Hi, we want our own standard-size digital servo with metal gears, for people who build RC cars, planes and small robots. We sell it online at about €45, so it can cost us €15 at most, packed. Plan on 30,000 a year. Most servos that come back to us have stripped gears or a torn-out lead. This one has to survive a 1 m drop in its mailer and arrive centred, ready to screw in.

It must drop into the standard bay: an opening of 41 x 21 mm with a notch for the lead, fixings on 48.4 x 10 mm with 4.5 mm holes for the usual grommets, and 27 mm of depth under the mounting face. The output sits 10 mm from the middle, toward the lead. Servos stand side by side, so nothing may be wider than 21 mm. Keep it under 46 mm tall with the output, and under 70 g. Users' horns have the 25-tooth, 5.9 mm spline and an M3 screw, and the lead needs a JR-pattern plug. At 7.4 V we'll advertise 2.08 N m at stall, 60 degrees in 0.085 s, and 3.5 kg on a 20 mm horn for about 13 W. It should swing at least 160 degrees. Packs run from 6.0 V up to 8.4 V fresh off the charger. It works in bursts of a minute or two, on dusty ground at up to 30 °C. It needn't be waterproof. People will twist the horn by hand past its end, and that mustn't ruin it.

The maker moulds small plastic parts and makes small metal gears. Their finest gear hob is module 0.3, and none of their hobs cuts the output spline.

**Design reasoning**

Heights run up from the underside of the case.

**What the output has to bear**

1. **Loads.** The payload asks for 3.5 × 9.81 × 0.02 = 0.69 N m, a third of stall. At stall a 20 mm horn pulls with 2.08 / 0.02 = 104 N, sideways on the shaft. The speed asks for 60° in 0.085 s, or 118 rpm.

**Getting 241 to 1 into a 21 mm bay**

2. **Motor.** I choose a coreless brushed motor, 17 across and 17 long. Its light rotor reverses quickly. An iron-cored one is cheaper but has more inertia, which every correction has to turn round. In the train it runs at about 28,500 rpm, so the ratio is 28,500 / 118 = 241. With bridge and lead in circuit it gets 5.5 A at stall and gives 12.8 mN m. At an assumed train efficiency of 0.69 that is 12.8 × 241 × 0.69 = 2.1 N m. It stands upright, because lying down it would need a right-angle gear pair.

3. **Four stages.** Three won't fit. Even a wheel that fills the 21 mm has about 40 teeth of module 0.5, so the last stage gives 3.6 at most. The other two would need 8.2 each, and 82 teeth of module 0.3 are 24.6 mm across. Four stages of 10/50, 11/49, 10/35 and 11/34 give 241.

4. **Three gear axes.** Motor and gears in a row, each on its own axis, need 9 + 9 + 9 + 11.25 mm of centres, plus half the motor and half the last wheel. That is about 56 mm against a 41 mm opening. So the train folds back: the first and third gears share a centre pin, and the second turns on a far pin right above the motor.

5. **Teeth.** Module 0.25 would give the first stage finer teeth, but the finest hob is 0.3. The modules are 0.3, 0.3, 0.4 and 0.5. The third mesh is the hardest worked: 0.74 N m / 7 mm = 106 N, over 1.6 mm of full tooth, and 106 / (1.6 × 0.4 × 0.3) is about 550 MPa, with 0.3 as the form factor. Brass and aluminium yield below that, and wouldn't last under the second mesh's reversing 360 MPa either, so the second and third wheels and all pinions after the motor's are case-hardened 16MnCr5. The first mesh sees only about 130 MPa. There the motor pinion is brass, and the fast first wheel is 7075 aluminium, for low inertia.

6. **Pinions pressed into wheels.** A hob can't run out beside a larger wheel on the same piece. Each of the three steel pinions is therefore cut alone, and its teeth are turned down to a spigot that presses into the wheel.

**Holding the output straight**

7. **A bearing on each side of the last mesh.** The tooth force at stall is 2.08 / 0.0085 / cos 20° = 260 N. A 6 x 13 x 3.5 ball bearing above the wheel takes about 141 N of it, and a brass bush below, 13.9 away, about 119 N. A 6 x 10 x 2.5 ball bearing would allow a smaller boss and a servo 1 mm lower, but with the pull of a 20 mm horn it would see 290 N at stall, and its static rating is 218 N. The larger one's is 440 N. Below the wheel the small one would be overloaded too, as the stop pin puts 261 N there, and a larger one would need a wider way in, which cuts the lugs away. On the bush that is only 261 / (6 × 2.5) = 17 MPa. Two ball bearings above the wheel would be simpler. But even if all 46 mm of height spread them 7.2 apart, the nearer one would carry 260 × 13.45 / 7.2 = 486 N, over its 440 N.

8. **Plain pins elsewhere.** The price allows a ball bearing only at the output. The three gears between motor and output turn on bought needle rollers of 1.49 mm, held in brass bushes and, at the far pin's foot, in the deck.

9. **Sensing and stops.** A potentiometer sits under the deck, and its shaft rises through a hollow hub into a slot in the output gear. Its split end springs into the slot, so the feedback has no play. A magnet and chip would wear less but need a second board. A 2 mm pin in the output wheel meets lugs on the deck at ±95°; the controller ends its travel at ±90°. At stall the pin presses with 2.08 / 0.0061 = 341 N on a bed 1.8 x 3 mm, or 63 MPa.

**Heat, price and rough post**

10. **One metal layer.** Holding the payload makes about 2 W. A plastic wall of 1.5 mm round the motor would add 2 × 0.0015 / (0.3 × 0.00057) = 18 K. A case wholly of aluminium would cool best, but it means three more pieces full of machined seats, and €15 leaves little room for that. So only the layer round the motor is aluminium, with a film of heat paste in its bore. Top cover, gear deck and bottom cover are PA6-GF30.

11. **Lead and board.** The strain relief is moulded onto the lead, with a flange on each side of the case wall, so a pull goes into the case and not into the solder. A foam pad presses the board into a rebate in the sleeve, and ledges 0.15 below catch it in a knock. The board carries the controller, an H-bridge, a current shunt and a thermistor. Two wires run to the motor and three, folded once, to the potentiometer.

**Making**

- Top cover, gear deck, bottom cover: moulded, with their deep walls drafted. The gear seats are held within a 0.12 mm position zone, measured from the centre pin's seat.
- Sleeve: an extruded profile, sawn, milled, bored, drilled and anodised red. Its cross-section must stay constant, apart from the cuts at its ends.
- Steel wheels and pinions: turned, hobbed, case-hardened, ground. Brass pinion and aluminium wheel: turned and hobbed.
- Output gear: metal injection moulded, since no hob cuts its spline. One tool sets wheel, spline, slot and stop hole in line; the bearing seats are ground.
- Bushes: turned brass. Label and foam pad: die-cut. Strain relief: soft TPU, moulded onto the lead. Control board: FR4, with its components soldered on.
- Bought: motor, potentiometer, ball bearing, pins, O-rings, screws, heat paste, lead and plug.

**Assembly and service**

1. Press a pin bush, the far pin and the output's bush into the deck. Screw on the potentiometer and the motor.
2. Bring the first gear in beside the hood over the motor pinion, then under it into mesh. Push the centre pin through.
3. Add the second gear, the output gear and the third gear, then grease.
4. Slip on the upper bearing and the shaft seal, and lower the top cover.
5. Spread the paste and slide on the sleeve. Solder and seat the board, then program the controller and set neutral.
6. Close the bottom with four 2 x 28 screws, which run through all layers into the top cover. Test, and stick on the label.

The same four screws open the case for a change of gears.

**Check against the brief**

- Bay: met, apart from the lead's notch. The case is 40.3 x 20.2 for an opening of 41 x 21, the fixings are on 48.4 x 10 with 4.5 mm holes, 24 mm of the 27 allowed lies below the mounting face, and the output is 10.05 from the middle. The strain relief is 7.2 mm wide and stands 5.8 mm out, so we still have to ask you for the notch's size.
- Width, height, mass: the first two are met, at 20.2 mm against 21 and 42.3 mm against 46. The 64 g is an estimate, less than a tenth under the 70 g limit, so a complete servo with its 300 mm lead has to be weighed.
- Spline, M3 screw, plug: met, with 25 teeth on 5.9 mm, an M3 thread in the shaft and a three-socket JR plug.
- 2.08 N m at stall: missed as a load that every piece bears. The motor gives 2.13 N m by calculation, but with a horn's pull the lower bush's friction can take (119 + 104 × 5.5 / 13.9) × 0.1 × 0.003 = 0.05 N m of that. No margin is left, so the stall torque has to be measured. With a 20 mm horn pulling in its worst direction, the upper bearing sees 141 + 104 × 19.4 / 13.9 = 286 N, within its 440 N. The centre pin bends at an estimated 1,500 MPa, so it won't bear endless reversed stalls, though the controller has to cut the current after one second. The centre pin must become thicker, and how far the first pinion's thin wall allows that has to be worked out.
- 6.0 to 8.4 V: missed at stall on a full pack, otherwise to be tested. A full pack raises stall by about 14%, and the centre pin's stress with it. The upper bearing then sees 286 × 1.14 = 326 N, still within its rating. The thicker centre pin has to be sized for a full pack's stall.
- Speed: 0.085 s by calculation; to be tested.
- 3.5 kg on 20 mm: the upper bearing sees about 95 N, well inside its rating. The centre pin, at an estimated 510 MPa, is to be tested.
- About 13 W: met, at 7.4 V × 1.8 A = 13.3 W.
- Swing: met, at 2 × 90 = 180° against 160°.
- Horn twisted by hand: missed, and to be tested once changed. The stops are sized for stall torque, which a hand on a long horn can exceed, and they aren't made for a run into them at full speed. At stall torque the stop pin's 341 N puts 341 × 10.65 / 13.9 = 261 N on the lower bush, which bears it: even with the last mesh's 119 N on top, that is at most 380 / (6 × 2.5) = 25 MPa, far below brass's yield. The stop pin and its lugs must be made stronger, to suit the hardest twist measured by hand on the longest usual horn.
- Bursts at 30 °C: to be tested. Holding warms the case by about 2 / (0.006 m² × 10) = 33 K; lifting makes about 4 W and needs rests.
- Drop, dust and a pull on the lead: to be tested. Shaft and screws have O-rings, but the case layers meet without gaskets.
- Arrives centred: to be tested. Neutral is set before closing and the last test has to end there, but in the post only friction in the motor and gears holds it.
- €15: not costed. Parts, assembly and packing have to be priced at 30,000 a year before release. The single metal layer, the plain pins and the potentiometer serve it.
- Not asked for, but users will feel it: about 1° of play at the output, an estimate that rests on how well the moulded seats hold their places.

The model below still has the thin centre pin and the stops sized for stall. I won't release it for production until both are changed.

design.py (build123d, millimetres) builds the pieces and their assembly, and ends with product, the parts list, where each made piece names the folder of its shop programs. Its other words: bodies: what moves as one, the first standing still; joins: how the copies of a body hold; joints: a tree, each at 0 in the pose drawn; stops: copies that meet at the end of a range; couples: gears, screws, belts and cables; cables: drawn only; order: each copy with the way it comes from, and how far; show: about six seconds of the product at work; in_place: wound, tied or threaded where it sits; yearly: how many are made in a year; spec: the ratings, loads, sizes and flows of such a product; drives: what moves each axis; tools: tool points with their payload; tolerances: datums, sizes and fits that matter, by piece. Part 1 of 2:

FILE: design.py
"""Standard-size digital servo: coreless motor, four metal spur stages, 25-tooth output.

x runs along the case toward the output and the lead; z = 0 is the underside.
The case pieces are drawn at their heights in the product, round pieces on their own axis.
"""
from collections import namedtuple
from math import acos, atan, cos, degrees, pi, radians, sin, tan

from build123d import *


# ---- Draft, edges and play throughout
DRAFT, CORE_DRAFT = 1.0, 0.6
EDGE_R, INSIDE_R, LEAD_IN, BREAK, FINE_BREAK = 0.3, 0.4, 0.3, 0.15, 0.1
PLAY, CLOSE_PLAY = 0.1, 0.05

# ---- Case: four layers, bottom to top
CASE_L, CASE_W, CASE_H, CORNER_R = 40.3, 20.2, 38.2, 0.8
SLEEVE_Z, DECK_Z, COVER_Z = 5.4, 19.8, 23.0
SCREW_PITCH_X, SCREW_PITCH_Y, SCREW_HOLE = 35.8, 15.6, 2.2
PEG_X, PEG_HOLE, PEG_D, PEG_H = -3.3, 2.0, 1.9, 1.5  # pegs locate deck and bottom in the sleeve

# ---- Gear train: module, teeth, profile shift, addendum in modules; 241 to 1 in all
Teeth = namedtuple("Teeth", "module count shift addendum", defaults=[1.0])
PRESSURE_ANGLE, BACKLASH = 20, 0.02  # off each hobbed gear; with the fits below, the output has about 1 degree of play
OUTPUT_BACKLASH = 0.04  # off the output wheel, whose teeth stay as sintered
STUB = 0.85  # the pinions' tips keep a land of half a module, and each mesh a contact ratio over 1.3
MOTOR_PINION, WHEEL_1 = Teeth(0.3, 10, 0.4, STUB), Teeth(0.3, 50, -0.4)
PINION_1, WHEEL_2 = Teeth(0.3, 11, 0.35, STUB), Teeth(0.3, 49, -0.35)
PINION_2, WHEEL_3 = Teeth(0.4, 10, 0.4, STUB), Teeth(0.4, 35, -0.4)
PINION_3, OUTPUT_WHEEL = Teeth(0.5, 11, 0.35, STUB), Teeth(0.5, 34, -0.35)


def tip_d(teeth):
    return teeth.module * (teeth.count + 2 * (teeth.addendum + teeth.shift))


def centres(pinion, wheel):
    return pinion.module * (pinion.count + wheel.count) / 2


OUTPUT_X = (CASE_L - CASE_W) / 2
CENTRE_X = OUTPUT_X - centres(PINION_3, OUTPUT_WHEEL)
MOTOR_X = CENTRE_X - centres(PINION_2, WHEEL_3)  # the far pin stands over the motor
SEAT_POSITION = 0.12  # the zone that each moulded seat of the train lies in, which sets the gears' centres
PIN_SEAT_BAND, MOTOR_SEAT_BAND, BEARING_SEAT_BAND = 0.035, 0.04, 0.05  # plus or minus on the diameters of those seats
TRAVEL = 95  # degrees from neutral to each stop; the controller ends its travel at 90

# ---- Pins and bushes
# The bores of the pins' bushes and the pinions are broached to size, not reamed or honed: no reamer or wheel here is so small
PIN_BORE, PIN_PLAY, FAR_PIN_PRESS = 1.5, 0.01, 0.015  # the far pin is tight in the hood
PIN_D, CENTRE_PIN_L, FAR_PIN_L, FAR_PIN_Z = PIN_BORE - PIN_PLAY, 13.8, 9.8, 25.1  # needle rollers, DIN 5402, of the smallest gauge
BUSH_SEAT, BUSH_D, BUSH_L, BUSH_BOSS_D = 3.0, 3.03, 2.3, 5.4  # the bushes are knurled, and drawn plain over their crests
DECK_BUSH_Z, COVER_BUSH_Z = 20.9, 32.7

# ---- Compound gears: each pinion's teeth are turned down to a spigot and pressed into its wheel
# The gears of each pin float 0.15 on their hubs; at either end of that, teeth that overlap in plan stay 0.2 or more apart
SPIGOT_PRESS, BORE_CLOSURE = 0.03, 0.01
PINION_BORE = PIN_BORE + BORE_CLOSURE  # the pressed wheel closes the bore under its spigot, and the pin still runs free there
PINION_1_Z, PINION_1_L = DECK_BUSH_Z + BUSH_L + CLOSE_PLAY, 2.75
WHEEL_1_Z, WHEEL_1_T, WHEEL_1_BORE = 23.3, 0.9, 3.5 - SPIGOT_PRESS
PINION_2_Z, PINION_2_L = 27.35, 5.25
WHEEL_2_Z, WHEEL_2_T, WHEEL_2_BORE = 24.6, 1.3, 4.2
DRUM_D, DRUM_H, DRUM_CHAMFER = 10.6, 4.3, 0.8
DRUM_BORE, DRUM_DEPTH = 8.8, 2.9
PINION_3_Z, PINION_3_L = PINION_1_Z + PINION_1_L + CLOSE_PLAY, 6.6
THRUST_D, THRUST_H = 2.4, 0.3  # the third pinion stands on this hub, with its teeth above the second wheel
WHEEL_3_Z, WHEEL_3_T, WHEEL_3_BORE = 30.65, 1.9, 5.7
MOTOR_PINION_Z, MOTOR_PINION_L, MOTOR_PINION_BORE = 22.1, 2.4, 1.5

# ---- Output gear and its bearings, which stand on both sides of the last mesh and share its 260 N at stall: 141 N above, 119 N below
Bearing = namedtuple("Bearing", "bore outer width")
BEARING = Bearing(6, 13, 3.5)  # 686, above the wheel, static rating 440 N
OUTPUT_BUSH = Bearing(6.02, 10, 2.5)  # below the wheel; knurled like the pins' bushes, and drawn plain over its crests
SHAFT_SEAT = BEARING.bore - 0.006  # g5: the inner ring slips on by hand, so no force of assembly passes the balls
COVER_SEAT, DECK_SEAT = BEARING.outer + 0.01, OUTPUT_BUSH.outer - 0.03  # the outer ring is a push fit and the bush is pressed
OUTPUT_Z, OUTPUT_WHEEL_T, UPPER_BEARING_Z, SPLINE_Z, OUTPUT_TOP = 25.6, 4.6, 32.8, 37.8, 42.3
LOWER_BEARING_Z, HUB_D, HUB_BORE = 19.4, 6.6, 3.8  # a hollow hub passes the first wheel, down to the bush in the deck
SPLINE_TEETH, SPLINE_D, SPLINE_ROOT_D, SPLINE_LAND = 25, 5.9, 5.3, 0.12  # standard 25T servo spline
COLLAR_D, SPLINE_NOSE_D, SPLINE_NOSE_H = 7.0, 4.6, 0.9
HORN_THREAD, HORN_THREAD_L, HORN_CORE_D, HORN_HOLE_L, HORN_SINK_D = 3.0, 5.5, 2.5, 7.0, 3.5  # M3 horn screw
SLOT_L, SLOT_W, SLOT_DEPTH = 3.1, 2.0, 5.0  # takes the sensor's flats
STOP_R, STOP_PIN_D, STOP_PIN_L = 6.1, 2.0, 8.0
STOP_PIN_Z = OUTPUT_Z + OUTPUT_WHEEL_T - STOP_PIN_L  # flush with the wheel's top
STOP_PIN_CRESTS, STOP_PIN_RIDGE, STOP_PIN_GROOVE = 2.15, 0.7, 0.25  # DIN 1472
SEAL_CORD, SEAL_POCKET_D, SEAL_POCKET_H = 1.0, 7.7, 1.15  # the ring is squeezed 15%
OUTPUT_END_PLAY = 0.15  # the case screws never load the balls
BEARING_FLOOR_Z = UPPER_BEARING_Z + BEARING.width + OUTPUT_END_PLAY

# ---- Top cover
SHOULDER_Z, STEP_Z, CROWN_Z = 32.2, 33.0, 36.0
CROWN_W, BEVEL_W, BEVEL_H = 18.7, 1.2, 0.9
STEP_X, RAMP_FOOT_X, RAMP_TOP_X = -19.3, -16.3, -13.5
BOSS_D, SHAFT_HOLE = 15.0, 6.3
EAR_Z, EAR_T, EAR_SPAN, EAR_ROOT_W, EAR_TIP_W, EAR_R = 24.0, 2.3, 54.3, 19.8, 19.0, 1.8
MOUNT_PITCH_X, MOUNT_PITCH_Y, MOUNT_HOLE, MOUNT_SLOT = 48.4, 10.0, 4.5, 2.8  # standard servo bay
RIB_W, RIB_H, RIB_TIP_X = 1.3, 2.4, 26.7
COVER_WALL, ROOF_T, TIE_RIB_W = 1.0, 1.1, 0.8
SCREW_BOSS_D, PILOT_D, PILOT_TOP = 3.9, 1.65, 30.0
LABEL_X0, LABEL_W, LABEL_R, LABEL_ARC_R, LABEL_TIP_R = -12.0, 15.0, 0.5, 8.9, 0.2
LABEL_T, LABEL_RECESS = 0.2, 0.15

# ---- Gear deck
GROOVE_Z, PLATFORM_Z, RIM_W, PLATFORM_INSET, PLATFORM_NOTCH_D = 22.5, 23.2, 0.5, 1.8, 5.0
WHEEL_BAY_D, CHANNEL_W, CHANNEL_R = 16.6, 1.0, 0.6
WHEEL_SINK_D, WHEEL_SINK_Z = 15.6, 23.0  # the floor under the first wheel, inside a thin lip
DECK_CORE_Z, BAY_CORE_Z, MOTOR_FACE_Z = 21.3, 20.9, 20.2
HOOD_D, HOOD_BORE, HOOD_FLAT, HOOD_ROOF_Z, HOOD_TOP, HOOD_BOSS_D = 8.0, 4.4, 1.1, 24.7, 26.9, 3.4
RELIEF_D, RELIEF_H, POT_HOLE = 9.0, 0.3, 3.2  # under the output's bush, clear of the gear's foot
TRACK_R, TRACK_Z = 7.4, LOWER_BEARING_Z + OUTPUT_BUSH.width  # the stop pin's way
LUG_R, LUG_TOP = 8.0, 25.4  # the end stops, on which the pin beds 3 deep: 63 MPa at stall
MOTOR_SCREW_PITCH, MOTOR_SCREW_Z, MOTOR_SCREW_HOLE, MOTOR_SCREW_SINK = 12.5, 21.9, 1.8, 3.6

# ---- Sleeve, inside
SLEEVE_CHAMFER, SLEEVE_SINK_D, MOTOR_BORE, WAIST_W, WAIST_R = 0.15, 2.5, 17.1, 10.0, 0.5
BAY_X0, BAY_X1, BAY_R, BAY_CHAMFER = -2.0, 18.85, 3.0, 4.4
PASTE_REACH = 6.0  # from the motor's axis toward the waist

# ---- Bottom cover
BOTTOM_WALL, RECESS_L, RECESS_H, RECESS_R = 1.2, 5.2, 0.7, 2.5
FLOOR_R = 0.25
SCREW_POST_D, SCREW_SEAL_SEAT, SCREW_SEAL_DEPTH, SCREW_SEAL_CORD = 4.2, 3.25, 0.4, 0.5
LEDGE_XS, LEDGE_W, LEDGE_REACH = (1.5, 12.0), 1.0, 0.9  # catch the board in a knock
LEDGE_GAP = 0.15  # so that a thick board can't hold the case open

# ---- Motor and sensor
MOTOR_D, MOTOR_L, MOTOR_BOSS_D, MOTOR_BOSS_H, MOTOR_SHAFT_D = 17.0, 17.0, 6.0, 1.0, 1.5
KNURL_D = 1.6  # the shaft's knurl bites into the pinion's drilled bore; drawn plain, over its crests
CAN_WALL, CAN_FRONT, END_CAP, MAGNET_D, MAGNET_FOOT = 1.0, 3.4, 2.0, 12.6, 4.0
CUP_D, CUP_WALL, CUP_FLOOR, CUP_GAP = 14.4, 0.6, 1.2, 0.4
MOTOR_TAG_X, MOTOR_TAG_Y, MOTOR_TAG_W, MOTOR_TAG_H, TAG_T, MOTOR_THREAD_L = 3.0, 3.0, 1.6, 1.4, 0.3, 2.9
POT_Z, POT_W, POT_H, POT_SHAFT_D, POT_SHAFT_DEPTH = 18.2, 10.0, 4.5, 3.0, 3.5
POT_SHAFT_L, POT_FLATS, POT_FLATS_L = 10.0, 2.06, 3.0
POT_POCKET_H, POT_POCKET_WALL, POT_LUG_X, POT_LUG_W, POT_LUG_T = 3.6, 1.0, -7.0, 3.8, 0.8
POT_PILOT_D, POT_PILOT_L = 1.4, 4.7
POT_SLIT_W, POT_SLIT_L = 0.6, 8.5  # the split end springs into the output gear's slot, so that the feedback has no play
POT_TAG_PITCH, POT_TAG_Y, POT_TAG_W, POT_TAG_H = 2.2, -4.2, 1.0, 2.0

# ---- Board and its pad
BOARD_X0, BOARD_X1, BOARD_W, BOARD_T, BOARD_CHAMFER, BOARD_R = -1.0, 17.4, 17.8, 1.0, 3.6, 1.3
LEAD_PAD_X, LEAD_PAD_PITCH = 14.7, 1.8
MOTOR_PAD_X, MOTOR_PAD_Y, MOTOR_PAD_HOLE, POT_PAD_Y, POT_PAD_HOLE = 1.6, 6.9, 1.0, -7.2, 0.8
PAD_X, PAD_L, PAD_W, PAD_T, PAD_SQUEEZE = 8.6, 6.0, 10.0, 3.0, 0.3  # the pad presses the board into the sleeve's rebate
PAD_Z, PAD_RIBS, PAD_RIB_W = SLEEVE_Z - PAD_T * (1 - PAD_SQUEEZE), 3, 0.9

# ---- Lead, strain relief and plug
LEAD_Z, CORE_D, MOTOR_WIRE_D, POT_WIRE_D = 4.7, 1.4, 1.0, 0.7
FLANGE_W, FLANGE_H, FLANGE_T = 7.2, 4.0, 1.6
NOSE_L, NOSE_W, NOSE_H, NOSE_TIP_W, NOSE_TIP_H = 4.2, 6.0, 3.3, 5.2, 2.4
NECK_L, NECK_W, NECK_H, INNER_FLANGE_T = 1.3, 6.0, 3.2, 1.0
NECK_SQUEEZE, LEAD_WEB = 0.4, 0.5  # the relief is moulded onto the lead, and the case squeezes its neck
POT_LOOP_Y = 5.5  # the sensor's wires, 30 long, turn back here
PLUG_X = 62.0  # the lead is 300 long and is drawn shorter
PLUG_L, PLUG_W, PLUG_H, PLUG_PITCH, PLUG_KEY = 14.0, 7.9, 2.6, 2.54, 0.6  # JR servo plug
CRIMP_W, CRIMP_L, SOCKET_W, SOCKET_L, LATCH_L, LATCH_W, LATCH_DEPTH = 1.6, 2.0, 1.0, 6.0, 2.5, 1.3, 0.4

# ---- Screws
Screw = namedtuple("Screw", "d length head_d head_h tip_d tip_l")
CASE_SCREW, CASE_THREAD_L = Screw(2.0, 28.0, 4.0, 0.65, 1.4, 0.8), 8.0
MOTOR_SCREW, POT_SCREW = Screw(1.6, 4.0, 3.2, 1.3, 1.2, 0.2), Screw(1.7, 5.0, 3.2, 1.4, 0.3, 1.4)

CASE_SCREWS = [(sx * SCREW_PITCH_X / 2, sy * SCREW_PITCH_Y / 2) for sx in (-1, 1) for sy in (-1, 1)]
PEGS = [(PEG_X, side * SCREW_PITCH_Y / 2) for side in (-1, 1)]
MOTOR_SCREWS = [(MOTOR_X, side * MOTOR_SCREW_PITCH / 2) for side in (-1, 1)]
MOTOR_PADS = [(MOTOR_PAD_X, side * MOTOR_PAD_Y) for side in (1, -1)]
POT_PADS = [(OUTPUT_X + k * POT_TAG_PITCH, POT_PAD_Y) for k in (-1, 0, 1)]
POT_LUG_Z = POT_Z - POT_POCKET_H - POT_LUG_T
UP = (Align.CENTER, Align.CENTER, Align.MIN)
DOWN = (Align.CENTER, Align.CENTER, Align.MAX)


def level(z, x=0.0, y=0.0):
    return Plane(origin=(x, y, z), x_dir=(1, 0, 0), z_dir=(0, 0, 1))


def polar(radius, angle):
    return radius * cos(angle), radius * sin(angle)


def case_outline(z, inset=0.0):
    with BuildSketch(level(z)) as outline:
        RectangleRounded(CASE_L - 2 * inset, CASE_W - 2 * inset, max(CORNER_R - inset, EDGE_R))
    return outline.sketch


def half_section(points):
    """The face that is revolved about z, from (radius, height) corners."""
    with BuildSketch(Plane.XZ) as section:
        with BuildLine():
            Polyline(*points, close=True)
        make_face()
    return section.sketch


def tooth_gaps(teeth, backlash=BACKLASH):
    """What the hob takes from a blank: involute flanks and round roots, with a tooth on +x."""
    module, count, shift, _ = teeth
    alpha, pitch_r = radians(PRESSURE_ANGLE), module * count / 2
    base_r, root_r = pitch_r * cos(alpha), pitch_r + module * (shift - 1.25)
    thickness = module * (pi / 2 + 2 * shift * tan(alpha)) - backlash

    def half_gap(radius):
        roll = acos(min(base_r / radius, 1))
        return pi / count - thickness / (2 * pitch_r) - (tan(alpha) - alpha) + (tan(roll) - roll)

    radii = [root_r + module * rise for rise in (0.25, 0.7, 1.2, 1.8, 2.3)]
    left, right = ([polar(r, side * half_gap(r)) for r in radii] for side in (1, -1))
    with BuildSketch() as gap:
        with BuildLine():
            Spline(*left)
            Spline(*right)
            ThreePointArc(left[0], (root_r, 0), right[0])
            Polyline(left[-1], (radii[-1] + module, 0), right[-1])
        make_face()
    with BuildSketch() as gaps:
        with PolarLocations(0, count, start_angle=180 / count):
            add(gap.sketch)
    return gaps.sketch


# ------------------------------------------------------------------ top cover
def crown_outline(z, inset=0.0):
    radius = CROWN_W / 2 - inset
    with BuildSketch(level(z)) as outline:
        with BuildLine():
            Polyline((OUTPUT_X, radius), (STEP_X + inset, radius), (STEP_X + inset, -radius), (OUTPUT_X, -radius))
            ThreePointArc((OUTPUT_X, -radius), (OUTPUT_X + radius, 0), (OUTPUT_X, radius))
        make_face()
    return outline.sketch


def ramp_cut(depth=0.0):
    """What lies over the ramp and the step, seen from the side; depth moves it into the wall."""
    shift = depth * tan(atan((CROWN_Z - STEP_Z) / (RAMP_TOP_X - RAMP_FOOT_X)) / 2)
    with BuildSketch(Plane.XZ) as cut:
        with BuildLine():
            Polyline((-CASE_L, STEP_Z - depth), (RAMP_FOOT_X + shift, STEP_Z - depth), (RAMP_TOP_X + shift, CROWN_Z - depth),
                     (RAMP_TOP_X + shift, CASE_H), (-CASE_L, CASE_H), close=True)
        make_face()
    return cut.sketch


def label_outline(z, grow=0.0):
    with BuildSketch(level(z)) as outline:
        with Locations((OUTPUT_X, 0)):
            Rectangle(OUTPUT_X - LABEL_X0, LABEL_W, align=(Align.MAX, Align.CENTER))
            Circle(LABEL_ARC_R, mode=Mode.SUBTRACT)
        fillet(outline.vertices().group_by(Axis.X)[-1], LABEL_TIP_R)
        fillet(outline.vertices().group_by(Axis.X)[0], LABEL_R)
        if grow:
            offset(amount=grow)
    return outline.sketch


def gear_room():
    """The hollow of the top cover, round its screw bosses, pin bosses and bearing boss."""
    shoulder, ceiling = SHOULDER_Z - ROOF_T, CROWN_Z - ROOF_T
    with BuildPart() as attic:
        extrude(crown_outline(shoulder, ROOF_T), ceiling - shoulder, taper=DRAFT)
        extrude(ramp_cut(ROOF_T), CASE_W, both=True, mode=Mode.SUBTRACT)
        fillet(attic.edges().group_by(Axis.Z)[-1], INSIDE_R)
        with BuildSketch(level(UPPER_BEARING_Z)):
            with Locations((OUTPUT_X, 0)):
                Circle(BOSS_D / 2)
            with Locations((CENTRE_X, 0), (MOTOR_X, 0)):
                Circle(BUSH_BOSS_D / 2)
            with Locations((OUTPUT_X, 0)):  # the rib that ties the bosses to the ramp
                Rectangle(OUTPUT_X - RAMP_FOOT_X, TIE_RIB_W, align=(Align.MAX, Align.CENTER))
        extrude(amount=ceiling - UPPER_BEARING_Z, mode=Mode.SUBTRACT)
    with BuildPart() as room:
        extrude(case_outline(GROOVE_Z, COVER_WALL), shoulder - GROOVE_Z, taper=CORE_DRAFT)
        add(attic.part)
        with BuildSketch(level(GROOVE_Z)):  # screw bosses
            with GridLocations(SCREW_PITCH_X + SCREW_BOSS_D, SCREW_PITCH_Y + SCREW_BOSS_D, 2, 2):
                RectangleRounded(2 * SCREW_BOSS_D, 2 * SCREW_BOSS_D, SCREW_BOSS_D / 2)
        extrude(amount=ceiling - GROOVE_Z, taper=-CORE_DRAFT, mode=Mode.SUBTRACT)
    return room.part


def make_top_cover():
    with BuildPart() as crown:
        extrude(crown_outline(SHOULDER_Z), CROWN_Z - BEVEL_H - SHOULDER_Z)
        extrude(crown_outline(CROWN_Z - BEVEL_H), BEVEL_H, taper=degrees(atan(BEVEL_W / BEVEL_H)))
        extrude(ramp_cut(), CASE_W, both=True, mode=Mode.SUBTRACT)
        fillet([e for e in crown.edges() if e.center().Z > SHOULDER_Z + 0.1 and abs(e.center().X - RAMP_FOOT_X) > 0.1
                and not (abs(e.center().X - OUTPUT_X) < 0.1)], EDGE_R)
    with BuildPart() as ears:
        with BuildSketch(level(EAR_Z)) as plan:
            root, tip = (CASE_L / 2 - CORNER_R, EAR_ROOT_W / 2), (EAR_SPAN / 2, EAR_TIP_W / 2)
            Polygon((0, root[1]), (0, -root[1]), (root[0], -root[1]), (tip[0], -tip[1]), tip, root, align=None)
            fillet(plan.vertices().group_by(Axis.X)[-1], EAR_R)
            mirror(about=Plane.YZ)
            with GridLocations(MOUNT_PITCH_X, MOUNT_PITCH_Y, 2, 2):
                Circle(MOUNT_HOLE / 2, mode=Mode.SUBTRACT)
            with GridLocations(EAR_SPAN, MOUNT_PITCH_Y, 2, 2):
                Rectangle(EAR_SPAN - MOUNT_PITCH_X, MOUNT_SLOT, mode=Mode.SUBTRACT)
        extrude(amount=EAR_T)
        fillet(ears.edges().group_by(Axis.Z)[-1], BREAK)
        with BuildSketch(Plane.XZ):
            with Locations((0, EAR_Z + EAR_T)):
                Trapezoid(2 * RIB_TIP_X, RIB_H, degrees(atan(RIB_H / (RIB_TIP_X - CASE_L / 2 + EDGE_R))), align=(Align.CENTER, Align.MIN))
        extrude(amount=RIB_W / 2, both=True)
    with BuildPart() as cover:
        extrude(case_outline(EAR_Z), SHOULDER_Z - EAR_Z, taper=DRAFT)
        fillet(cover.edges().group_by(Axis.Z)[-1], EDGE_R)
        extrude(case_outline(COVER_Z), EAR_Z - COVER_Z)
        chamfer(cover.edges().group_by(Axis.Z)[0], FINE_BREAK)
        extrude(case_outline(GROOVE_Z, RIM_W + CLOSE_PLAY), COVER_Z - GROOVE_Z)
        chamfer(cover.edges().group_by(Axis.Z)[0], BREAK)
        add([crown.part, ears.part])
        with Locations((OUTPUT_X, 0, CROWN_Z)):
            Cylinder(BOSS_D / 2, CASE_H - CROWN_Z, align=UP)
        fillet(cover.edges().group_by(Axis.Z)[-1], EDGE_R)
        extrude(label_outline(CROWN_Z, PLAY), -LABEL_RECESS, mode=Mode.SUBTRACT)
        add(gear_room(), mode=Mode.SUBTRACT)
        # Bearing pocket with its lead-in, seal pocket, flared clear of the inner ring, and shaft hole
        seat, floor = COVER_SEAT / 2, BEARING_FLOOR_Z
        pocket = half_section([(0, UPPER_BEARING_Z), (seat + LEAD_IN, UPPER_BEARING_Z), (seat, UPPER_BEARING_Z + LEAD_IN), (seat, floor),
                               (SEAL_POCKET_D / 2 + 2 * LEAD_IN, floor), (SEAL_POCKET_D / 2, floor + LEAD_IN), (SEAL_POCKET_D / 2, floor + SEAL_POCKET_H),
                               (SHAFT_HOLE / 2, floor + SEAL_POCKET_H), (SHAFT_HOLE / 2, CASE_H), (0, CASE_H)])
        revolve(Pos(OUTPUT_X, 0) * pocket, Axis((OUTPUT_X, 0, 0), (0, 0, 1)), mode=Mode.SUBTRACT)
        with Locations(*[Plane((x, 0, UPPER_BEARING_Z), z_dir=(0, 0, -1)) for x in (CENTRE_X, MOTOR_X)]):
            CounterSinkHole(BUSH_SEAT / 2, BUSH_SEAT / 2 + LEAD_IN, COVER_BUSH_Z + BUSH_L - UPPER_BEARING_Z, 90)
        with Locations(*[Plane((x, y, GROOVE_Z), z_dir=(0, 0, -1)) for x, y in CASE_SCREWS]):
            CounterSinkHole(PILOT_D / 2, SCREW_HOLE / 2, PILOT_TOP - GROOVE_Z, 60)
    return cover.part


def make_label():
    with BuildPart() as label:
        extrude(label_outline(0), LABEL_T)
    return label.part


# ------------------------------------------------------------------ gear deck
def bay_outline(z):
    """The sleeve's room for sensor and board."""
    with BuildSketch(level(z)) as outline:
        with Locations(((BAY_X0 + BAY_X1) / 2, 0)):
            Rectangle(BAY_X1 - BAY_X0, MOTOR_BORE)
        fillet(outline.vertices().group_by(Axis.X)[0], BAY_R)
        chamfer(outline.vertices().group_by(Axis.X)[-1], BAY_CHAMFER)
        fillet([v for v in outline.vertices() if v.X > OUTPUT_X], CORNER_R)
    return outline.sketch


def motor_room():
    """The motor's seat and the room of its pinion, which opens toward the first wheel."""
    seat = (MOTOR_BOSS_D + CLOSE_PLAY) / 2
    section = half_section([(0, DECK_Z), (MOTOR_BORE / 2 + BREAK, DECK_Z), (MOTOR_BORE / 2, MOTOR_FACE_Z), (seat + LEAD_IN, MOTOR_FACE_Z),
                            (seat, MOTOR_FACE_Z + LEAD_IN), (seat, DECK_CORE_Z), (HOOD_BORE / 2 + CLOSE_PLAY, DECK_CORE_Z),
                            (HOOD_BORE / 2, HOOD_ROOF_Z), (0, HOOD_ROOF_Z)])
    with BuildPart() as room:
        revolve(Pos(MOTOR_X, 0) * section, Axis((MOTOR_X, 0, 0), (0, 0, 1)))
    return room.part


def bearing_room():
    """The seat of the output's bush with its lead-in, and the well over it."""
    seat, floor = DECK_SEAT / 2, LOWER_BEARING_Z - RELIEF_H
    section = half_section([(0, floor), (RELIEF_D / 2, floor), (RELIEF_D / 2, LOWER_BEARING_Z), (seat, LOWER_BEARING_Z), (seat, TRACK_Z - LEAD_IN),
                            (seat + LEAD_IN, TRACK_Z), (seat + LEAD_IN + CLOSE_PLAY, LUG_TOP), (0, LUG_TOP)])
    with BuildPart() as room:
        revolve(Pos(OUTPUT_X, 0) * section, Axis((OUTPUT_X, 0, 0), (0, 0, 1)))
    return room.part


def stop_sweep():
    """The sector about the output that the stop pin travels, with a bed for the pin at each end."""
    toe = polar(CASE_W, radians(TRAVEL))
    with BuildSketch() as sweep:
        Polygon((0, 0), (toe[0], -toe[1]), (CASE_W, -toe[1]), (CASE_W, toe[1]), toe, align=None)
        with Locations(*[polar(STOP_R, side * (radians(TRAVEL) - CLOSE_PLAY / STOP_R)) for side in (-1, 1)]):
            Circle(STOP_PIN_D / 2 + CLOSE_PLAY)
    return sweep.sketch


def make_gear_deck():
    with BuildSketch(level(PLATFORM_Z, OUTPUT_X)) as lugs:
        Circle(LUG_R)
        with Locations((CENTRE_X - OUTPUT_X, 0)):
            Circle(WHEEL_BAY_D / 2, mode=Mode.SUBTRACT)
        add(stop_sweep(), mode=Mode.SUBTRACT)
    with BuildPart() as hood:
        with BuildSketch(level(PLATFORM_Z, MOTOR_X)):
            Circle(HOOD_D / 2)
            with Locations((HOOD_FLAT, 0)):
                Rectangle(HOOD_D, HOOD_D, align=(Align.MIN, Align.CENTER), mode=Mode.SUBTRACT)
        extrude(amount=HOOD_TOP - PLATFORM_Z, taper=DRAFT)
        chamfer(hood.edges().group_by(Axis.Z)[-1].filter_by(GeomType.CIRCLE), LEAD_IN)
        with Locations((MOTOR_X, 0, HOOD_ROOF_Z)):
            Cylinder(HOOD_BOSS_D / 2, PINION_2_Z - CLOSE_PLAY - HOOD_ROOF_Z, align=UP)
    with BuildPart() as deck:
        extrude(case_outline(DECK_Z), COVER_Z - DECK_Z, taper=CORE_DRAFT)
        extrude(case_outline(GROOVE_Z, RIM_W), COVER_Z - GROOVE_Z, mode=Mode.SUBTRACT)
        with BuildSketch(level(GROOVE_Z)) as platform:
            Rectangle(CASE_L - 2 * PLATFORM_INSET, CASE_W - 2 * PLATFORM_INSET)
            with Locations(*CASE_SCREWS):
                Circle(PLATFORM_NOTCH_D / 2, mode=Mode.SUBTRACT)
            with BuildSketch(mode=Mode.SUBTRACT):  # a channel runs in from each side, round the first wheel
                with Locations((CENTRE_X, 0)):
                    Circle(WHEEL_BAY_D / 2 + CHANNEL_W)
                    Circle(WHEEL_BAY_D / 2, mode=Mode.SUBTRACT)
                    Rectangle(CASE_W, CASE_W, align=(Align.MIN, Align.CENTER), mode=Mode.INTERSECT)
                with Locations((OUTPUT_X, 0)):
                    Circle(LUG_R, mode=Mode.SUBTRACT)
            fillet(platform.vertices().filter_by_position(Axis.X, CENTRE_X + CHANNEL_W, OUTPUT_X).filter_by(lambda v: abs(v.Y) > LUG_R), CHANNEL_R)
        extrude(amount=PLATFORM_Z - GROOVE_Z)
        with Locations((CENTRE_X, 0, WHEEL_SINK_Z)):
            Cylinder(WHEEL_SINK_D / 2, PLATFORM_Z - WHEEL_SINK_Z, align=UP, mode=Mode.SUBTRACT)
        with BuildSketch(level(TRACK_Z, OUTPUT_X)):
            Circle(TRACK_R)
            add(stop_sweep(), mode=Mode.INTERSECT)
        extrude(amount=PLATFORM_Z - TRACK_Z, mode=Mode.SUBTRACT)
        extrude(lugs.sketch, LUG_TOP - PLATFORM_Z)
        add(hood.part)
        # Underside: cored out over the bay and the motor, with the sensor's pocket and two pegs
        with BuildSketch(level(DECK_Z)):
            add(bay_outline(0))
            with Locations((MOTOR_X, 0)):
                Circle(MOTOR_D / 2 - POT_POCKET_WALL)
                Circle(MOTOR_BOSS_D / 2 + POT_POCKET_WALL, mode=Mode.SUBTRACT)
                Rectangle(BUSH_BOSS_D, MOTOR_D, mode=Mode.SUBTRACT)
            with Locations(((MOTOR_X + OUTPUT_X + POT_LUG_X) / 2, 0)):
                SlotCenterToCenter(OUTPUT_X + POT_LUG_X - MOTOR_X, BUSH_BOSS_D, mode=Mode.SUBTRACT)
        extrude(amount=DECK_CORE_Z - DECK_Z, mode=Mode.SUBTRACT)
        with Locations((OUTPUT_X, 0, BAY_CORE_Z)):  # the floor of the stop pin's track
            Cylinder(LUG_R, DECK_CORE_Z - BAY_CORE_Z, align=UP)
        with BuildSketch(level(BAY_CORE_Z, OUTPUT_X)):
            RectangleRounded(POT_W + 2 * (POT_POCKET_WALL + PLAY), POT_W + 2 * (POT_POCKET_WALL + PLAY), POT_POCKET_WALL)
            with Locations((POT_LUG_X, 0)):
                Circle(POT_LUG_W / 2)
        extrude(amount=BAY_CORE_Z - POT_Z + POT_POCKET_H, dir=(0, 0, -1), taper=CORE_DRAFT)
        with Locations((OUTPUT_X, 0, POT_Z)):
            Box(POT_W + 2 * PLAY, POT_W + 2 * PLAY, POT_POCKET_H, align=DOWN, mode=Mode.SUBTRACT)
        chamfer(deck.faces().sort_by(Axis.Z)[0].inner_wires()[0].edges(), LEAD_IN)
        with Locations(Plane((OUTPUT_X + POT_LUG_X, 0, POT_LUG_Z + POT_LUG_T), z_dir=(0, 0, -1))):
            CounterSinkHole(POT_PILOT_D / 2, POT_PILOT_D / 2 + BREAK, POT_PILOT_L, 60)
        with Locations(*[(x, y, DECK_Z) for x, y in PEGS]):
            add(peg(), rotation=(180, 0, 0))
        add([motor_room(), bearing_room()], mode=Mode.SUBTRACT)
        with Locations(*[(x, y, PLATFORM_Z) for x, y in MOTOR_SCREWS]):
            CounterBoreHole(MOTOR_SCREW_HOLE / 2, MOTOR_SCREW_SINK / 2, PLATFORM_Z - MOTOR_SCREW_Z, PLATFORM_Z - DECK_Z)
        with Locations((MOTOR_X, 0, PINION_2_Z - CLOSE_PLAY)):
            CounterSinkHole((PIN_D - FAR_PIN_PRESS) / 2, PIN_D / 2 + BREAK, PINION_2_Z - CLOSE_PLAY - FAR_PIN_Z, 60)
        with Locations((CENTRE_X, 0, WHEEL_SINK_Z)):
            CounterSinkHole(BUSH_SEAT / 2, BUSH_SEAT / 2 + LEAD_IN, WHEEL_SINK_Z - DECK_BUSH_Z, 90)
        with Locations((OUTPUT_X, 0, POT_Z)):
            Cone(POT_HOLE / 2 + LEAD_IN, POT_HOLE / 2, LOWER_BEARING_Z - RELIEF_H - POT_Z, align=UP, mode=Mode.SUBTRACT)
        with Locations(*[(x, y, DECK_Z) for x, y in CASE_SCREWS]):
            Cylinder(SCREW_HOLE / 2, GROOVE_Z - DECK_Z, align=UP, mode=Mode.SUBTRACT)
    return deck.part


def peg():
    with BuildPart() as pin:
        Cylinder(PEG_D / 2, PEG_H, align=UP)
        chamfer(pin.edges().group_by(Axis.Z)[-1], LEAD_IN)
    return pin.part


# ------------------------------------------------------------------ sleeve and bottom cover
def board_outline(z, grow=0.0):
    with BuildSketch(level(z)) as outline:
        with Locations(((BOARD_X0 + BOARD_X1) / 2, 0)):
            Rectangle(BOARD_X1 - BOARD_X0, BOARD_W)
        chamfer(outline.vertices().group_by(Axis.X)[-1], BOARD_CHAMFER)
        fillet(outline.vertices(), BOARD_R)
        if grow:
            offset(amount=grow)
    return outline.sketch


def sleeve_section(bore=MOTOR_BORE, z=0.0):
    """The extruded profile: a bore that hugs the motor, open to the bay."""
    with BuildSketch(level(z)) as section:
        add(case_outline(0))
        add(bay_outline(0), mode=Mode.SUBTRACT)
        with Locations((MOTOR_X, 0)):
            Circle(bore / 2, mode=Mode.SUBTRACT)
        with Locations((BAY_X0, 0)):
            Rectangle(WAIST_W / 2, WAIST_W, mode=Mode.SUBTRACT)
        fillet([v for v in section.vertices() if abs(abs(v.Y) - WAIST_W / 2) < 0.01 and v.X < 0], WAIST_R)
    return section.sketch


def make_sleeve():
    with BuildPart() as sleeve:
        extrude(sleeve_section(z=SLEEVE_Z), DECK_Z - SLEEVE_Z)
        chamfer([e for end in sleeve.faces().filter_by(Axis.Z) for e in end.outer_wire().edges()], SLEEVE_CHAMFER)
        extrude(board_outline(SLEEVE_Z, PLAY), BOARD_T, mode=Mode.SUBTRACT)
        with Locations((CASE_L / 2, 0, LEAD_Z)):  # the upper part of the strain relief's notch
            Box(2 * FLANGE_T, NECK_W, NECK_H, mode=Mode.SUBTRACT)
        for z, outward in ((DECK_Z, 1), (SLEEVE_Z, -1)):
            for places, d in ((CASE_SCREWS, SCREW_HOLE), (PEGS, PEG_HOLE)):
                with Locations(*[Plane((x, y, z), z_dir=(0, 0, outward)) for x, y in places]):
                    CounterSinkHole(d / 2, SLEEVE_SINK_D / 2, DECK_Z - SLEEVE_Z, 90)
        with Locations((MOTOR_X, 0, DECK_Z)):  # lead-in for the motor
            Cone(MOTOR_BORE / 2, MOTOR_BORE / 2 + LEAD_IN, LEAD_IN, align=DOWN, mode=Mode.SUBTRACT)
    return sleeve.part


def make_bottom_cover():
    depth, post = SLEEVE_Z - BOTTOM_WALL, SCREW_POST_D
    with BuildPart() as tray:
        extrude(case_outline(SLEEVE_Z, BOTTOM_WALL), depth, dir=(0, 0, -1), taper=CORE_DRAFT)
        fillet(tray.edges().group_by(Axis.Z)[0], FLOOR_R)
        with BuildSketch(level(SLEEVE_Z)):  # screw posts
            with GridLocations(SCREW_PITCH_X + post, SCREW_PITCH_Y + post, 2, 2):
                RectangleRounded(2 * post, 2 * post, post / 2)
        extrude(amount=depth, dir=(0, 0, -1), taper=-CORE_DRAFT, mode=Mode.SUBTRACT)
        with BuildSketch(level(SLEEVE_Z - LEDGE_GAP)):  # ledges under the board
            with Locations(*[(x, side * (CASE_W / 2 - BOTTOM_WALL)) for x in LEDGE_XS for side in (-1, 1)]):
                Rectangle(LEDGE_W, 2 * LEDGE_REACH)
        extrude(amount=depth, dir=(0, 0, -1), taper=-CORE_DRAFT, mode=Mode.SUBTRACT)
        with BuildSketch(level(PAD_Z, PAD_X)):  # ribs under the pad
            with GridLocations((PAD_L - PAD_RIB_W) / (PAD_RIBS - 1), 0, PAD_RIBS, 1):
                Rectangle(PAD_RIB_W, PAD_W)
        extrude(amount=depth, dir=(0, 0, -1), taper=-CORE_DRAFT, mode=Mode.SUBTRACT)
        with BuildSketch(level(BOTTOM_WALL)):  # the floor steps up over the corner recesses
            with GridLocations(CASE_L, CASE_W, 2, 2):
                RectangleRounded(2 * (RECESS_L + BOTTOM_WALL), 2 * (RECESS_L + BOTTOM_WALL), RECESS_R + BOTTOM_WALL)
        extrude(amount=RECESS_H, mode=Mode.SUBTRACT)
        with BuildSketch(level(SLEEVE_Z)):  # posts under the pegs
            with Locations(*[(x, y + y / abs(y) * PEG_D / 2) for x, y in PEGS]):
                SlotCenterToCenter(PEG_D, PEG_D + EDGE_R, rotation=90)
        extrude(amount=depth, dir=(0, 0, -1), taper=-CORE_DRAFT, mode=Mode.SUBTRACT)
    with BuildPart() as cover:
        extrude(case_outline(SLEEVE_Z), SLEEVE_Z, dir=(0, 0, -1), taper=CORE_DRAFT)
        with BuildSketch():
            with GridLocations(CASE_L, CASE_W, 2, 2):
                RectangleRounded(2 * RECESS_L, 2 * RECESS_L, RECESS_R)
        extrude(amount=RECESS_H, mode=Mode.SUBTRACT)
        add(tray.part, mode=Mode.SUBTRACT)
        with Locations(*[(x, y, SLEEVE_Z) for x, y in PEGS]):
            add(peg())
        with Locations((CASE_L / 2, 0, LEAD_Z)):
            Box(2 * FLANGE_T, NECK_W, NECK_H, mode=Mode.SUBTRACT)
        with Locations(*[(x, y, RECESS_H) for x, y in CASE_SCREWS]):
            Cylinder(SCREW_SEAL_SEAT / 2, SCREW_SEAL_DEPTH, align=UP, mode=Mode.SUBTRACT)
            Cone(SCREW_HOLE / 2, SCREW_HOLE / 2 + CLOSE_PLAY, SLEEVE_Z - RECESS_H, align=UP, mode=Mode.SUBTRACT)
    return cover.part


def lead_stretch(beyond=0.0):
    """The flat lead where the strain relief is moulded round it, and so far beyond both faces."""
    inside = NECK_L + INNER_FLANGE_T
    with BuildPart() as lead:
        with BuildSketch(Plane.YZ.offset(-inside - beyond)):
            with GridLocations(CORE_D, 0, 3, 1):
                Circle(CORE_D / 2)
            Rectangle(2 * CORE_D, LEAD_WEB)
        extrude(amount=inside + FLANGE_T + NOSE_L + 2 * beyond)
    return lead.part


def make_strain_relief():
    """Its origin lies on the lead's axis, in the case's end face."""
    with BuildPart() as relief:
        for x, length in ((0, FLANGE_T), (-NECK_L, -INNER_FLANGE_T)):
            with BuildSketch(Plane.YZ.offset(x)):
                RectangleRounded(FLANGE_W, FLANGE_H, EDGE_R)
            extrude(amount=length)
        Box(NECK_L, NECK_W + NECK_SQUEEZE, NECK_H + NECK_SQUEEZE, align=(Align.MAX, Align.CENTER, Align.CENTER))
        with BuildSketch(Plane.YZ.offset(FLANGE_T)):
            RectangleRounded(NOSE_W, NOSE_H, EDGE_R)
        with BuildSketch(Plane.YZ.offset(FLANGE_T + NOSE_L)):
            RectangleRounded(NOSE_TIP_W, NOSE_TIP_H, EDGE_R)
        loft()
        add(lead_stretch(), mode=Mode.SUBTRACT)
    return relief.part


# ------------------------------------------------------------------ gears
def ring_profile(bore, outer, length, edge=BREAK):
    """(radius, height) corners of a plain blank with broken edges."""
    inner, radius = bore / 2, outer / 2
    return [(inner + edge, 0), (radius - edge, 0), (radius, edge), (radius, length - edge), (radius - edge, length),
            (inner + edge, length), (inner, length - edge), (inner, edge)]


def pinion_profile(teeth, length, spigot, spigot_l, hub=0.0):
    """A pinion's blank, spigot down; hub is the height of a thrust hub beyond the teeth."""
    inner, seat, tip, end = PINION_BORE / 2, (spigot + SPIGOT_PRESS) / 2, tip_d(teeth) / 2, length - hub
    thrust = [(THRUST_D / 2 + hub, end), (THRUST_D / 2, length)] if hub else []
    return [(inner + FINE_BREAK, 0), (seat - BREAK, 0), (seat, BREAK), (seat, spigot_l), (tip, spigot_l), (tip, end - BREAK),
            (tip - BREAK, end), *thrust, (inner + FINE_BREAK, length), (inner, length - FINE_BREAK), (inner, FINE_BREAK)]


def drum_profile():
    inner, hollow, drum, tip = WHEEL_2_BORE / 2, DRUM_BORE / 2, DRUM_D / 2, tip_d(WHEEL_2) / 2
    return [(hollow + BREAK, 0), (tip - FINE_BREAK, 0), (tip, FINE_BREAK), (tip, WHEEL_2_T - FINE_BREAK), (tip - FINE_BREAK, WHEEL_2_T),
            (drum + EDGE_R, WHEEL_2_T), (drum, WHEEL_2_T + EDGE_R), (drum, DRUM_H - DRUM_CHAMFER), (drum - DRUM_CHAMFER, DRUM_H),
            (inner + BREAK, DRUM_H), (inner, DRUM_H - BREAK), (inner, DRUM_DEPTH), (hollow - EDGE_R, DRUM_DEPTH),
            (hollow, DRUM_DEPTH - EDGE_R), (hollow, BREAK)]


def output_profile(stock=0.0):
    """The output gear's section from the hub's bore to the spline's end; the wheel's underside is at 0, and stock lies on both bearing seats."""
    tip, collar, hub, seat, spline = tip_d(OUTPUT_WHEEL) / 2, COLLAR_D / 2, HUB_D / 2, SHAFT_SEAT / 2 + stock, SPLINE_D / 2
    foot, lower, upper, start, top = (z - OUTPUT_Z for z in (LOWER_BEARING_Z, TRACK_Z, UPPER_BEARING_Z, SPLINE_Z, OUTPUT_TOP))
    return [(0, 0), (HUB_BORE / 2, 0), (HUB_BORE / 2 + CLOSE_PLAY, foot + LEAD_IN), (HUB_BORE / 2 + LEAD_IN, foot), (SHAFT_SEAT / 2 - LEAD_IN, foot),
            (seat, foot + LEAD_IN + stock), (seat, lower), (hub, lower), (hub + CLOSE_PLAY, -EDGE_R), (hub + EDGE_R, 0),
            (tip - BREAK, 0), (tip, BREAK), (tip, OUTPUT_WHEEL_T - BREAK), (tip - BREAK, OUTPUT_WHEEL_T),
            (collar + EDGE_R, OUTPUT_WHEEL_T), (collar, OUTPUT_WHEEL_T + EDGE_R), (collar, upper), (seat, upper),
            (seat, start - LEAD_IN), (spline, start), (spline, top - SPLINE_NOSE_H), (SPLINE_NOSE_D / 2, top), (0, top)]


def spline_corners():
    """The spline's section: straight flanks between narrow lands."""
    pitch, crest, root = 2 * pi / SPLINE_TEETH, SPLINE_LAND / SPLINE_D, SPLINE_LAND / SPLINE_ROOT_D
    tooth = [(SPLINE_D, -crest), (SPLINE_D, crest), (SPLINE_ROOT_D, pitch / 2 - root), (SPLINE_ROOT_D, pitch / 2 + root)]
    return [polar(d / 2, k * pitch + angle) for k in range(SPLINE_TEETH) for d, angle in tooth]


PROFILES = {
    "motor pinion": ring_profile(MOTOR_PINION_BORE, tip_d(MOTOR_PINION), MOTOR_PINION_L, FINE_BREAK),
    "first wheel": ring_profile(WHEEL_1_BORE, tip_d(WHEEL_1), WHEEL_1_T, FINE_BREAK),
    "first pinion": pinion_profile(PINION_1, PINION_1_L, WHEEL_1_BORE, WHEEL_1_Z + WHEEL_1_T - PINION_1_Z),
    "second wheel": drum_profile(),
    "second pinion": pinion_profile(PINION_2, PINION_2_L, WHEEL_2_BORE, WHEEL_2_Z + DRUM_H - PINION_2_Z),
    "third wheel": ring_profile(WHEEL_3_BORE, tip_d(WHEEL_3), WHEEL_3_T),
    "third pinion": pinion_profile(PINION_3, PINION_3_L, WHEEL_3_BORE, PINION_3_Z + PINION_3_L - WHEEL_3_Z, THRUST_H),
    "pin bush": ring_profile(PIN_BORE, BUSH_D, BUSH_L),
    "output bush": ring_profile(*OUTPUT_BUSH, FINE_BREAK),
}


def spur_gear(profile, teeth):
    with BuildPart() as gear:
        revolve(half_section(profile), Axis.Z)
        extrude(tooth_gaps(teeth), max(height for _, height in profile), mode=Mode.SUBTRACT)
    return gear.part


def make_motor_pinion():
    return spur_gear(PROFILES["motor pinion"], MOTOR_PINION)


def make_first_wheel():
    return spur_gear(PROFILES["first wheel"], WHEEL_1)


def make_first_pinion():
    return spur_gear(PROFILES["first pinion"], PINION_1)


def make_second_wheel():
    return spur_gear(PROFILES["second wheel"], WHEEL_2)


def make_second_pinion():
    return spur_gear(PROFILES["second pinion"], PINION_2)


def make_third_wheel():
    return spur_gear(PROFILES["third wheel"], WHEEL_3)


def make_third_pinion():
    return spur_gear(PROFILES["third pinion"], PINION_3)


def output_blank(stock=0.0):
    """The output gear without the hole for the horn screw."""
    with BuildPart() as gear:
        revolve(half_section(output_profile(stock)), Axis.Z)
        extrude(tooth_gaps(OUTPUT_WHEEL, OUTPUT_BACKLASH), OUTPUT_WHEEL_T, mode=Mode.SUBTRACT)
        with BuildSketch(level(OUTPUT_TOP - OUTPUT_Z)):
            Circle(COLLAR_D / 2)
            Polygon(*spline_corners(), align=None, mode=Mode.SUBTRACT)
        extrude(amount=SPLINE_Z - OUTPUT_TOP, mode=Mode.SUBTRACT)
        Box(SLOT_L, SLOT_W, SLOT_DEPTH, align=UP, mode=Mode.SUBTRACT)
        with Locations((STOP_R, 0, OUTPUT_WHEEL_T)):
            CounterSinkHole(STOP_PIN_D / 2, STOP_PIN_D / 2 + BREAK, OUTPUT_WHEEL_T, 90)
    return gear.part


def make_output_gear():
    with BuildPart() as gear:
        add(output_blank())
        with Locations((0, 0, OUTPUT_TOP - OUTPUT_Z)):
            CounterSinkHole(HORN_THREAD / 2, HORN_SINK_D / 2, HORN_THREAD_L, 90)
            Hole(HORN_CORE_D / 2, HORN_HOLE_L)
    return gear.part

def make_pin_bush():
    with BuildPart() as bush:
        revolve(half_section(PROFILES["pin bush"]), Axis.Z)
    return bush.part


def make_output_bush():
    with BuildPart() as bush:
        revolve(half_section(PROFILES["output bush"]), Axis.Z)
    return bush.part


# ------------------------------------------------------------------ board
def make_control_board():
    with BuildPart() as board:
        extrude(board_outline(0), BOARD_T)
        with Locations(*MOTOR_PADS):
            Cylinder(MOTOR_PAD_HOLE / 2, BOARD_T, align=UP, mode=Mode.SUBTRACT)
        with Locations(*POT_PADS):
            Cylinder(POT_PAD_HOLE / 2, BOARD_T, align=UP, mode=Mode.SUBTRACT)
    return board.part


def make_board_pad():
    with BuildPart() as pad:
        with BuildSketch():
            RectangleRounded(PAD_L, PAD_W, CORNER_R)
        extrude(amount=PAD_T)
    return pad.part


# ------------------------------------------------------------------ bought parts
def make_pin(d, length):
    with BuildPart() as pin:
        Cylinder(d / 2, length, align=UP)
        chamfer(pin.edges().filter_by(GeomType.CIRCLE), d / 10)
    return pin.part


def make_stop_pin():
    """Three grooves in its upper half raise crests that grip a drilled hole; the end that meets the lugs is smooth."""
    with BuildPart() as pin:
        add(make_pin(STOP_PIN_D, STOP_PIN_L))
        with BuildSketch(level(STOP_PIN_L / 2)):
            with PolarLocations(0, 3):
                Rectangle(STOP_PIN_D, STOP_PIN_RIDGE, align=(Align.MIN, Align.CENTER))
            Circle(STOP_PIN_CRESTS / 2, mode=Mode.INTERSECT)
        extrude(amount=STOP_PIN_L / 2 - LEAD_IN)
        with BuildSketch(level(STOP_PIN_L / 2)):
            with PolarLocations(STOP_PIN_D / 2, 3):
                Rectangle(STOP_PIN_GROOVE, STOP_PIN_GROOVE, rotation=45)
        extrude(amount=STOP_PIN_L / 2, mode=Mode.SUBTRACT)
    return pin.part


def make_inner_ring(size):
    with BuildPart() as ring:
        revolve(half_section(ring_profile(size.bore, size.bore + (size.outer - size.bore) * 0.28, size.width, FINE_BREAK)), Axis.Z)
    return ring.part


def make_outer_ring(size):
    """With the ball cage, which lies a little below both faces."""
    section = size.outer - size.bore
    with BuildPart() as ring:
        revolve(half_section(ring_profile(size.outer - section * 0.25, size.outer, size.width, FINE_BREAK)), Axis.Z)
        with BuildSketch(level(EDGE_R)):
            Circle((size.outer - section * 0.2) / 2)
            Circle((size.bore + section * 0.3) / 2, mode=Mode.SUBTRACT)
        extrude(amount=size.width - 2 * EDGE_R)
    return ring.part


def make_o_ring(bore, cord):
    with BuildPart() as ring:
        Torus((bore + cord) / 2, cord / 2)
    return ring.part


def make_screw(d, length, head_d, head_h, tip_d, tip_l):
    """A pan head with a cross recess; the shank points to -z."""
    with BuildPart() as recess:
        with BuildSketch(level(head_h)):
            Rectangle(d, d / 4)
            Rectangle(d / 4, d)
        extrude(amount=-d / 2)
        with Locations((0, 0, head_h)):
            Cone(d / 4, d / 2, d / 2, align=DOWN, mode=Mode.INTERSECT)
    with BuildPart() as screw:
        revolve(half_section([(0, -length), (tip_d / 2, -length), (d / 2, tip_l - length), (d / 2, 0), (head_d / 2, 0),
                              (head_d / 2, head_h), (0, head_h)]), Axis.Z)
        fillet(screw.edges().group_by(Axis.Z)[-1], head_h * 0.45)
        add(recess.part, mode=Mode.SUBTRACT)
    return screw.part


def make_motor_can():
    """Can and magnet as one solid; the origin is the middle of the front face."""
    can, boss, bore, magnet = MOTOR_D / 2, MOTOR_BOSS_D / 2, (MOTOR_SHAFT_D + CLOSE_PLAY) / 2, MAGNET_D / 2
    cap, foot = END_CAP - MOTOR_L, MAGNET_FOOT - MOTOR_L
    with BuildPart() as motor:
        revolve(half_section([(bore, MOTOR_BOSS_H), (boss - BREAK, MOTOR_BOSS_H), (boss, MOTOR_BOSS_H - BREAK), (boss, 0), (can - LEAD_IN, 0),
                              (can, -LEAD_IN), (can, LEAD_IN - MOTOR_L), (can - LEAD_IN, -MOTOR_L), (bore, -MOTOR_L), (bore, cap),
                              (can - CAN_WALL, cap), (can - CAN_WALL, -CAN_FRONT), (magnet, -CAN_FRONT), (magnet, foot), (bore, foot)]), Axis.Z)
        with PolarLocations(MOTOR_SCREW_PITCH / 2, 6, start_angle=90):
            Hole(MOTOR_SCREW.d / 2, MOTOR_THREAD_L)
        with Locations(*[(MOTOR_TAG_X, side * MOTOR_TAG_Y, -MOTOR_L) for side in (-1, 1)]):
            Box(TAG_T, MOTOR_TAG_W, MOTOR_TAG_H, align=DOWN)
    return motor.part


def make_motor_rotor():
    """Shaft with its knurled end, and the cup of the coreless winding."""
    shaft, cup, top = MOTOR_SHAFT_D / 2, CUP_D / 2, MOTOR_PINION_Z + MOTOR_PINION_L - MOTOR_FACE_Z
    under, rim, tail = END_CAP + CUP_GAP - MOTOR_L, -CAN_FRONT - CUP_GAP, CUP_GAP - MOTOR_L
    with BuildPart() as rotor:
        revolve(half_section([(0, top), (shaft - BREAK, top), (shaft, top - BREAK), (shaft, under + CUP_FLOOR), (cup - CUP_WALL, under + CUP_FLOOR),
                              (cup - CUP_WALL, rim), (cup, rim), (cup, under), (shaft, under), (shaft, tail), (0, tail)]), Axis.Z)
        with Locations((0, 0, top - MOTOR_PINION_L)):
            Cylinder(KNURL_D / 2, MOTOR_PINION_L - LEAD_IN, align=UP)
    return rotor.part


def make_heat_paste():
    """The film between the motor's can and the sleeve's bore."""
    with BuildPart() as film:
        with BuildSketch():
            Circle(MOTOR_BORE / 2)
            Circle(MOTOR_D / 2, mode=Mode.SUBTRACT)
            with Locations((PASTE_REACH, 0)):
                Rectangle(MOTOR_D, MOTOR_D, align=(Align.MIN, Align.CENTER), mode=Mode.SUBTRACT)
        extrude(amount=DECK_Z - LEAD_IN - SLEEVE_Z)
    return film.part


def make_pot_body():
    """The origin is the middle of the face that the shaft leaves."""
    with BuildPart() as body:
        with BuildSketch():
            RectangleRounded(POT_W, POT_W, CORNER_R)
        extrude(amount=-POT_H)
        with BuildSketch(level(POT_LUG_Z - POT_Z, POT_LUG_X)):
            Circle(POT_LUG_W / 2)
            Rectangle(POT_W / 2, POT_LUG_W, align=(Align.MIN, Align.CENTER))
            Circle(MOTOR_SCREW_HOLE / 2, mode=Mode.SUBTRACT)
        extrude(amount=POT_LUG_T)
        with Locations(*[(k * POT_TAG_PITCH, POT_TAG_Y, -POT_H) for k in (-1, 0, 1)]):
            Box(POT_TAG_W, TAG_T, POT_TAG_H, align=DOWN)
        Cylinder((POT_SHAFT_D + CLOSE_PLAY) / 2, POT_SHAFT_DEPTH, align=DOWN, mode=Mode.SUBTRACT)
    return body.part


def make_pot_shaft():
    top, flats = POT_SHAFT_L, POT_SHAFT_L - POT_FLATS_L
    with BuildPart() as shaft:
        with Locations((0, 0, -POT_SHAFT_DEPTH)):
            Cylinder(POT_SHAFT_D / 2, top + POT_SHAFT_DEPTH, align=UP)
        with Locations(*[(0, side * (POT_FLATS + POT_SHAFT_D) / 2, flats) for side in (-1, 1)]):
            Box(POT_SHAFT_D, POT_SHAFT_D, top, align=UP, mode=Mode.SUBTRACT)
        chamfer(shaft.edges().group_by(Axis.Z)[-1], LEAD_IN)
        with Locations((0, 0, top)):
            Box(POT_SHAFT_D, POT_SLIT_W, POT_SLIT_L, align=DOWN, mode=Mode.SUBTRACT)
    return shaft.part


def make_plug():
    """Three sockets in a shell with two keying chamfers; the lead enters at x = 0."""
    with BuildPart() as plug:
        Box(PLUG_L, PLUG_W, PLUG_H, align=(Align.MIN, Align.CENTER, Align.MIN))
        chamfer(plug.edges().filter_by(Axis.X).group_by(Axis.Z)[-1], PLUG_KEY)
        for y in (-PLUG_PITCH, 0, PLUG_PITCH):
            with Locations((0, y, PLUG_H / 2)):
                Box(2 * CRIMP_L, CRIMP_W, CRIMP_W, mode=Mode.SUBTRACT)
            with Locations((PLUG_L, y, PLUG_H / 2)):
                Box(2 * SOCKET_L, SOCKET_W, SOCKET_W, mode=Mode.SUBTRACT)
            with Locations((PLUG_L / 2, y, PLUG_H)):  # latch windows
                Box(LATCH_L, LATCH_W, 2 * LATCH_DEPTH, mode=Mode.SUBTRACT)
    return plug.part


def on_axis(x, z, turn=0.0, flipped=False):
    return Location((x, 0, z), (180 * flipped, 0, turn))


if __name__ == "__main__":
    bush, case_screw = make_pin_bush(), make_screw(*CASE_SCREW)
    motor_screw, screw_seal = make_screw(*MOTOR_SCREW), make_o_ring(CASE_SCREW.d, SCREW_SEAL_CORD)
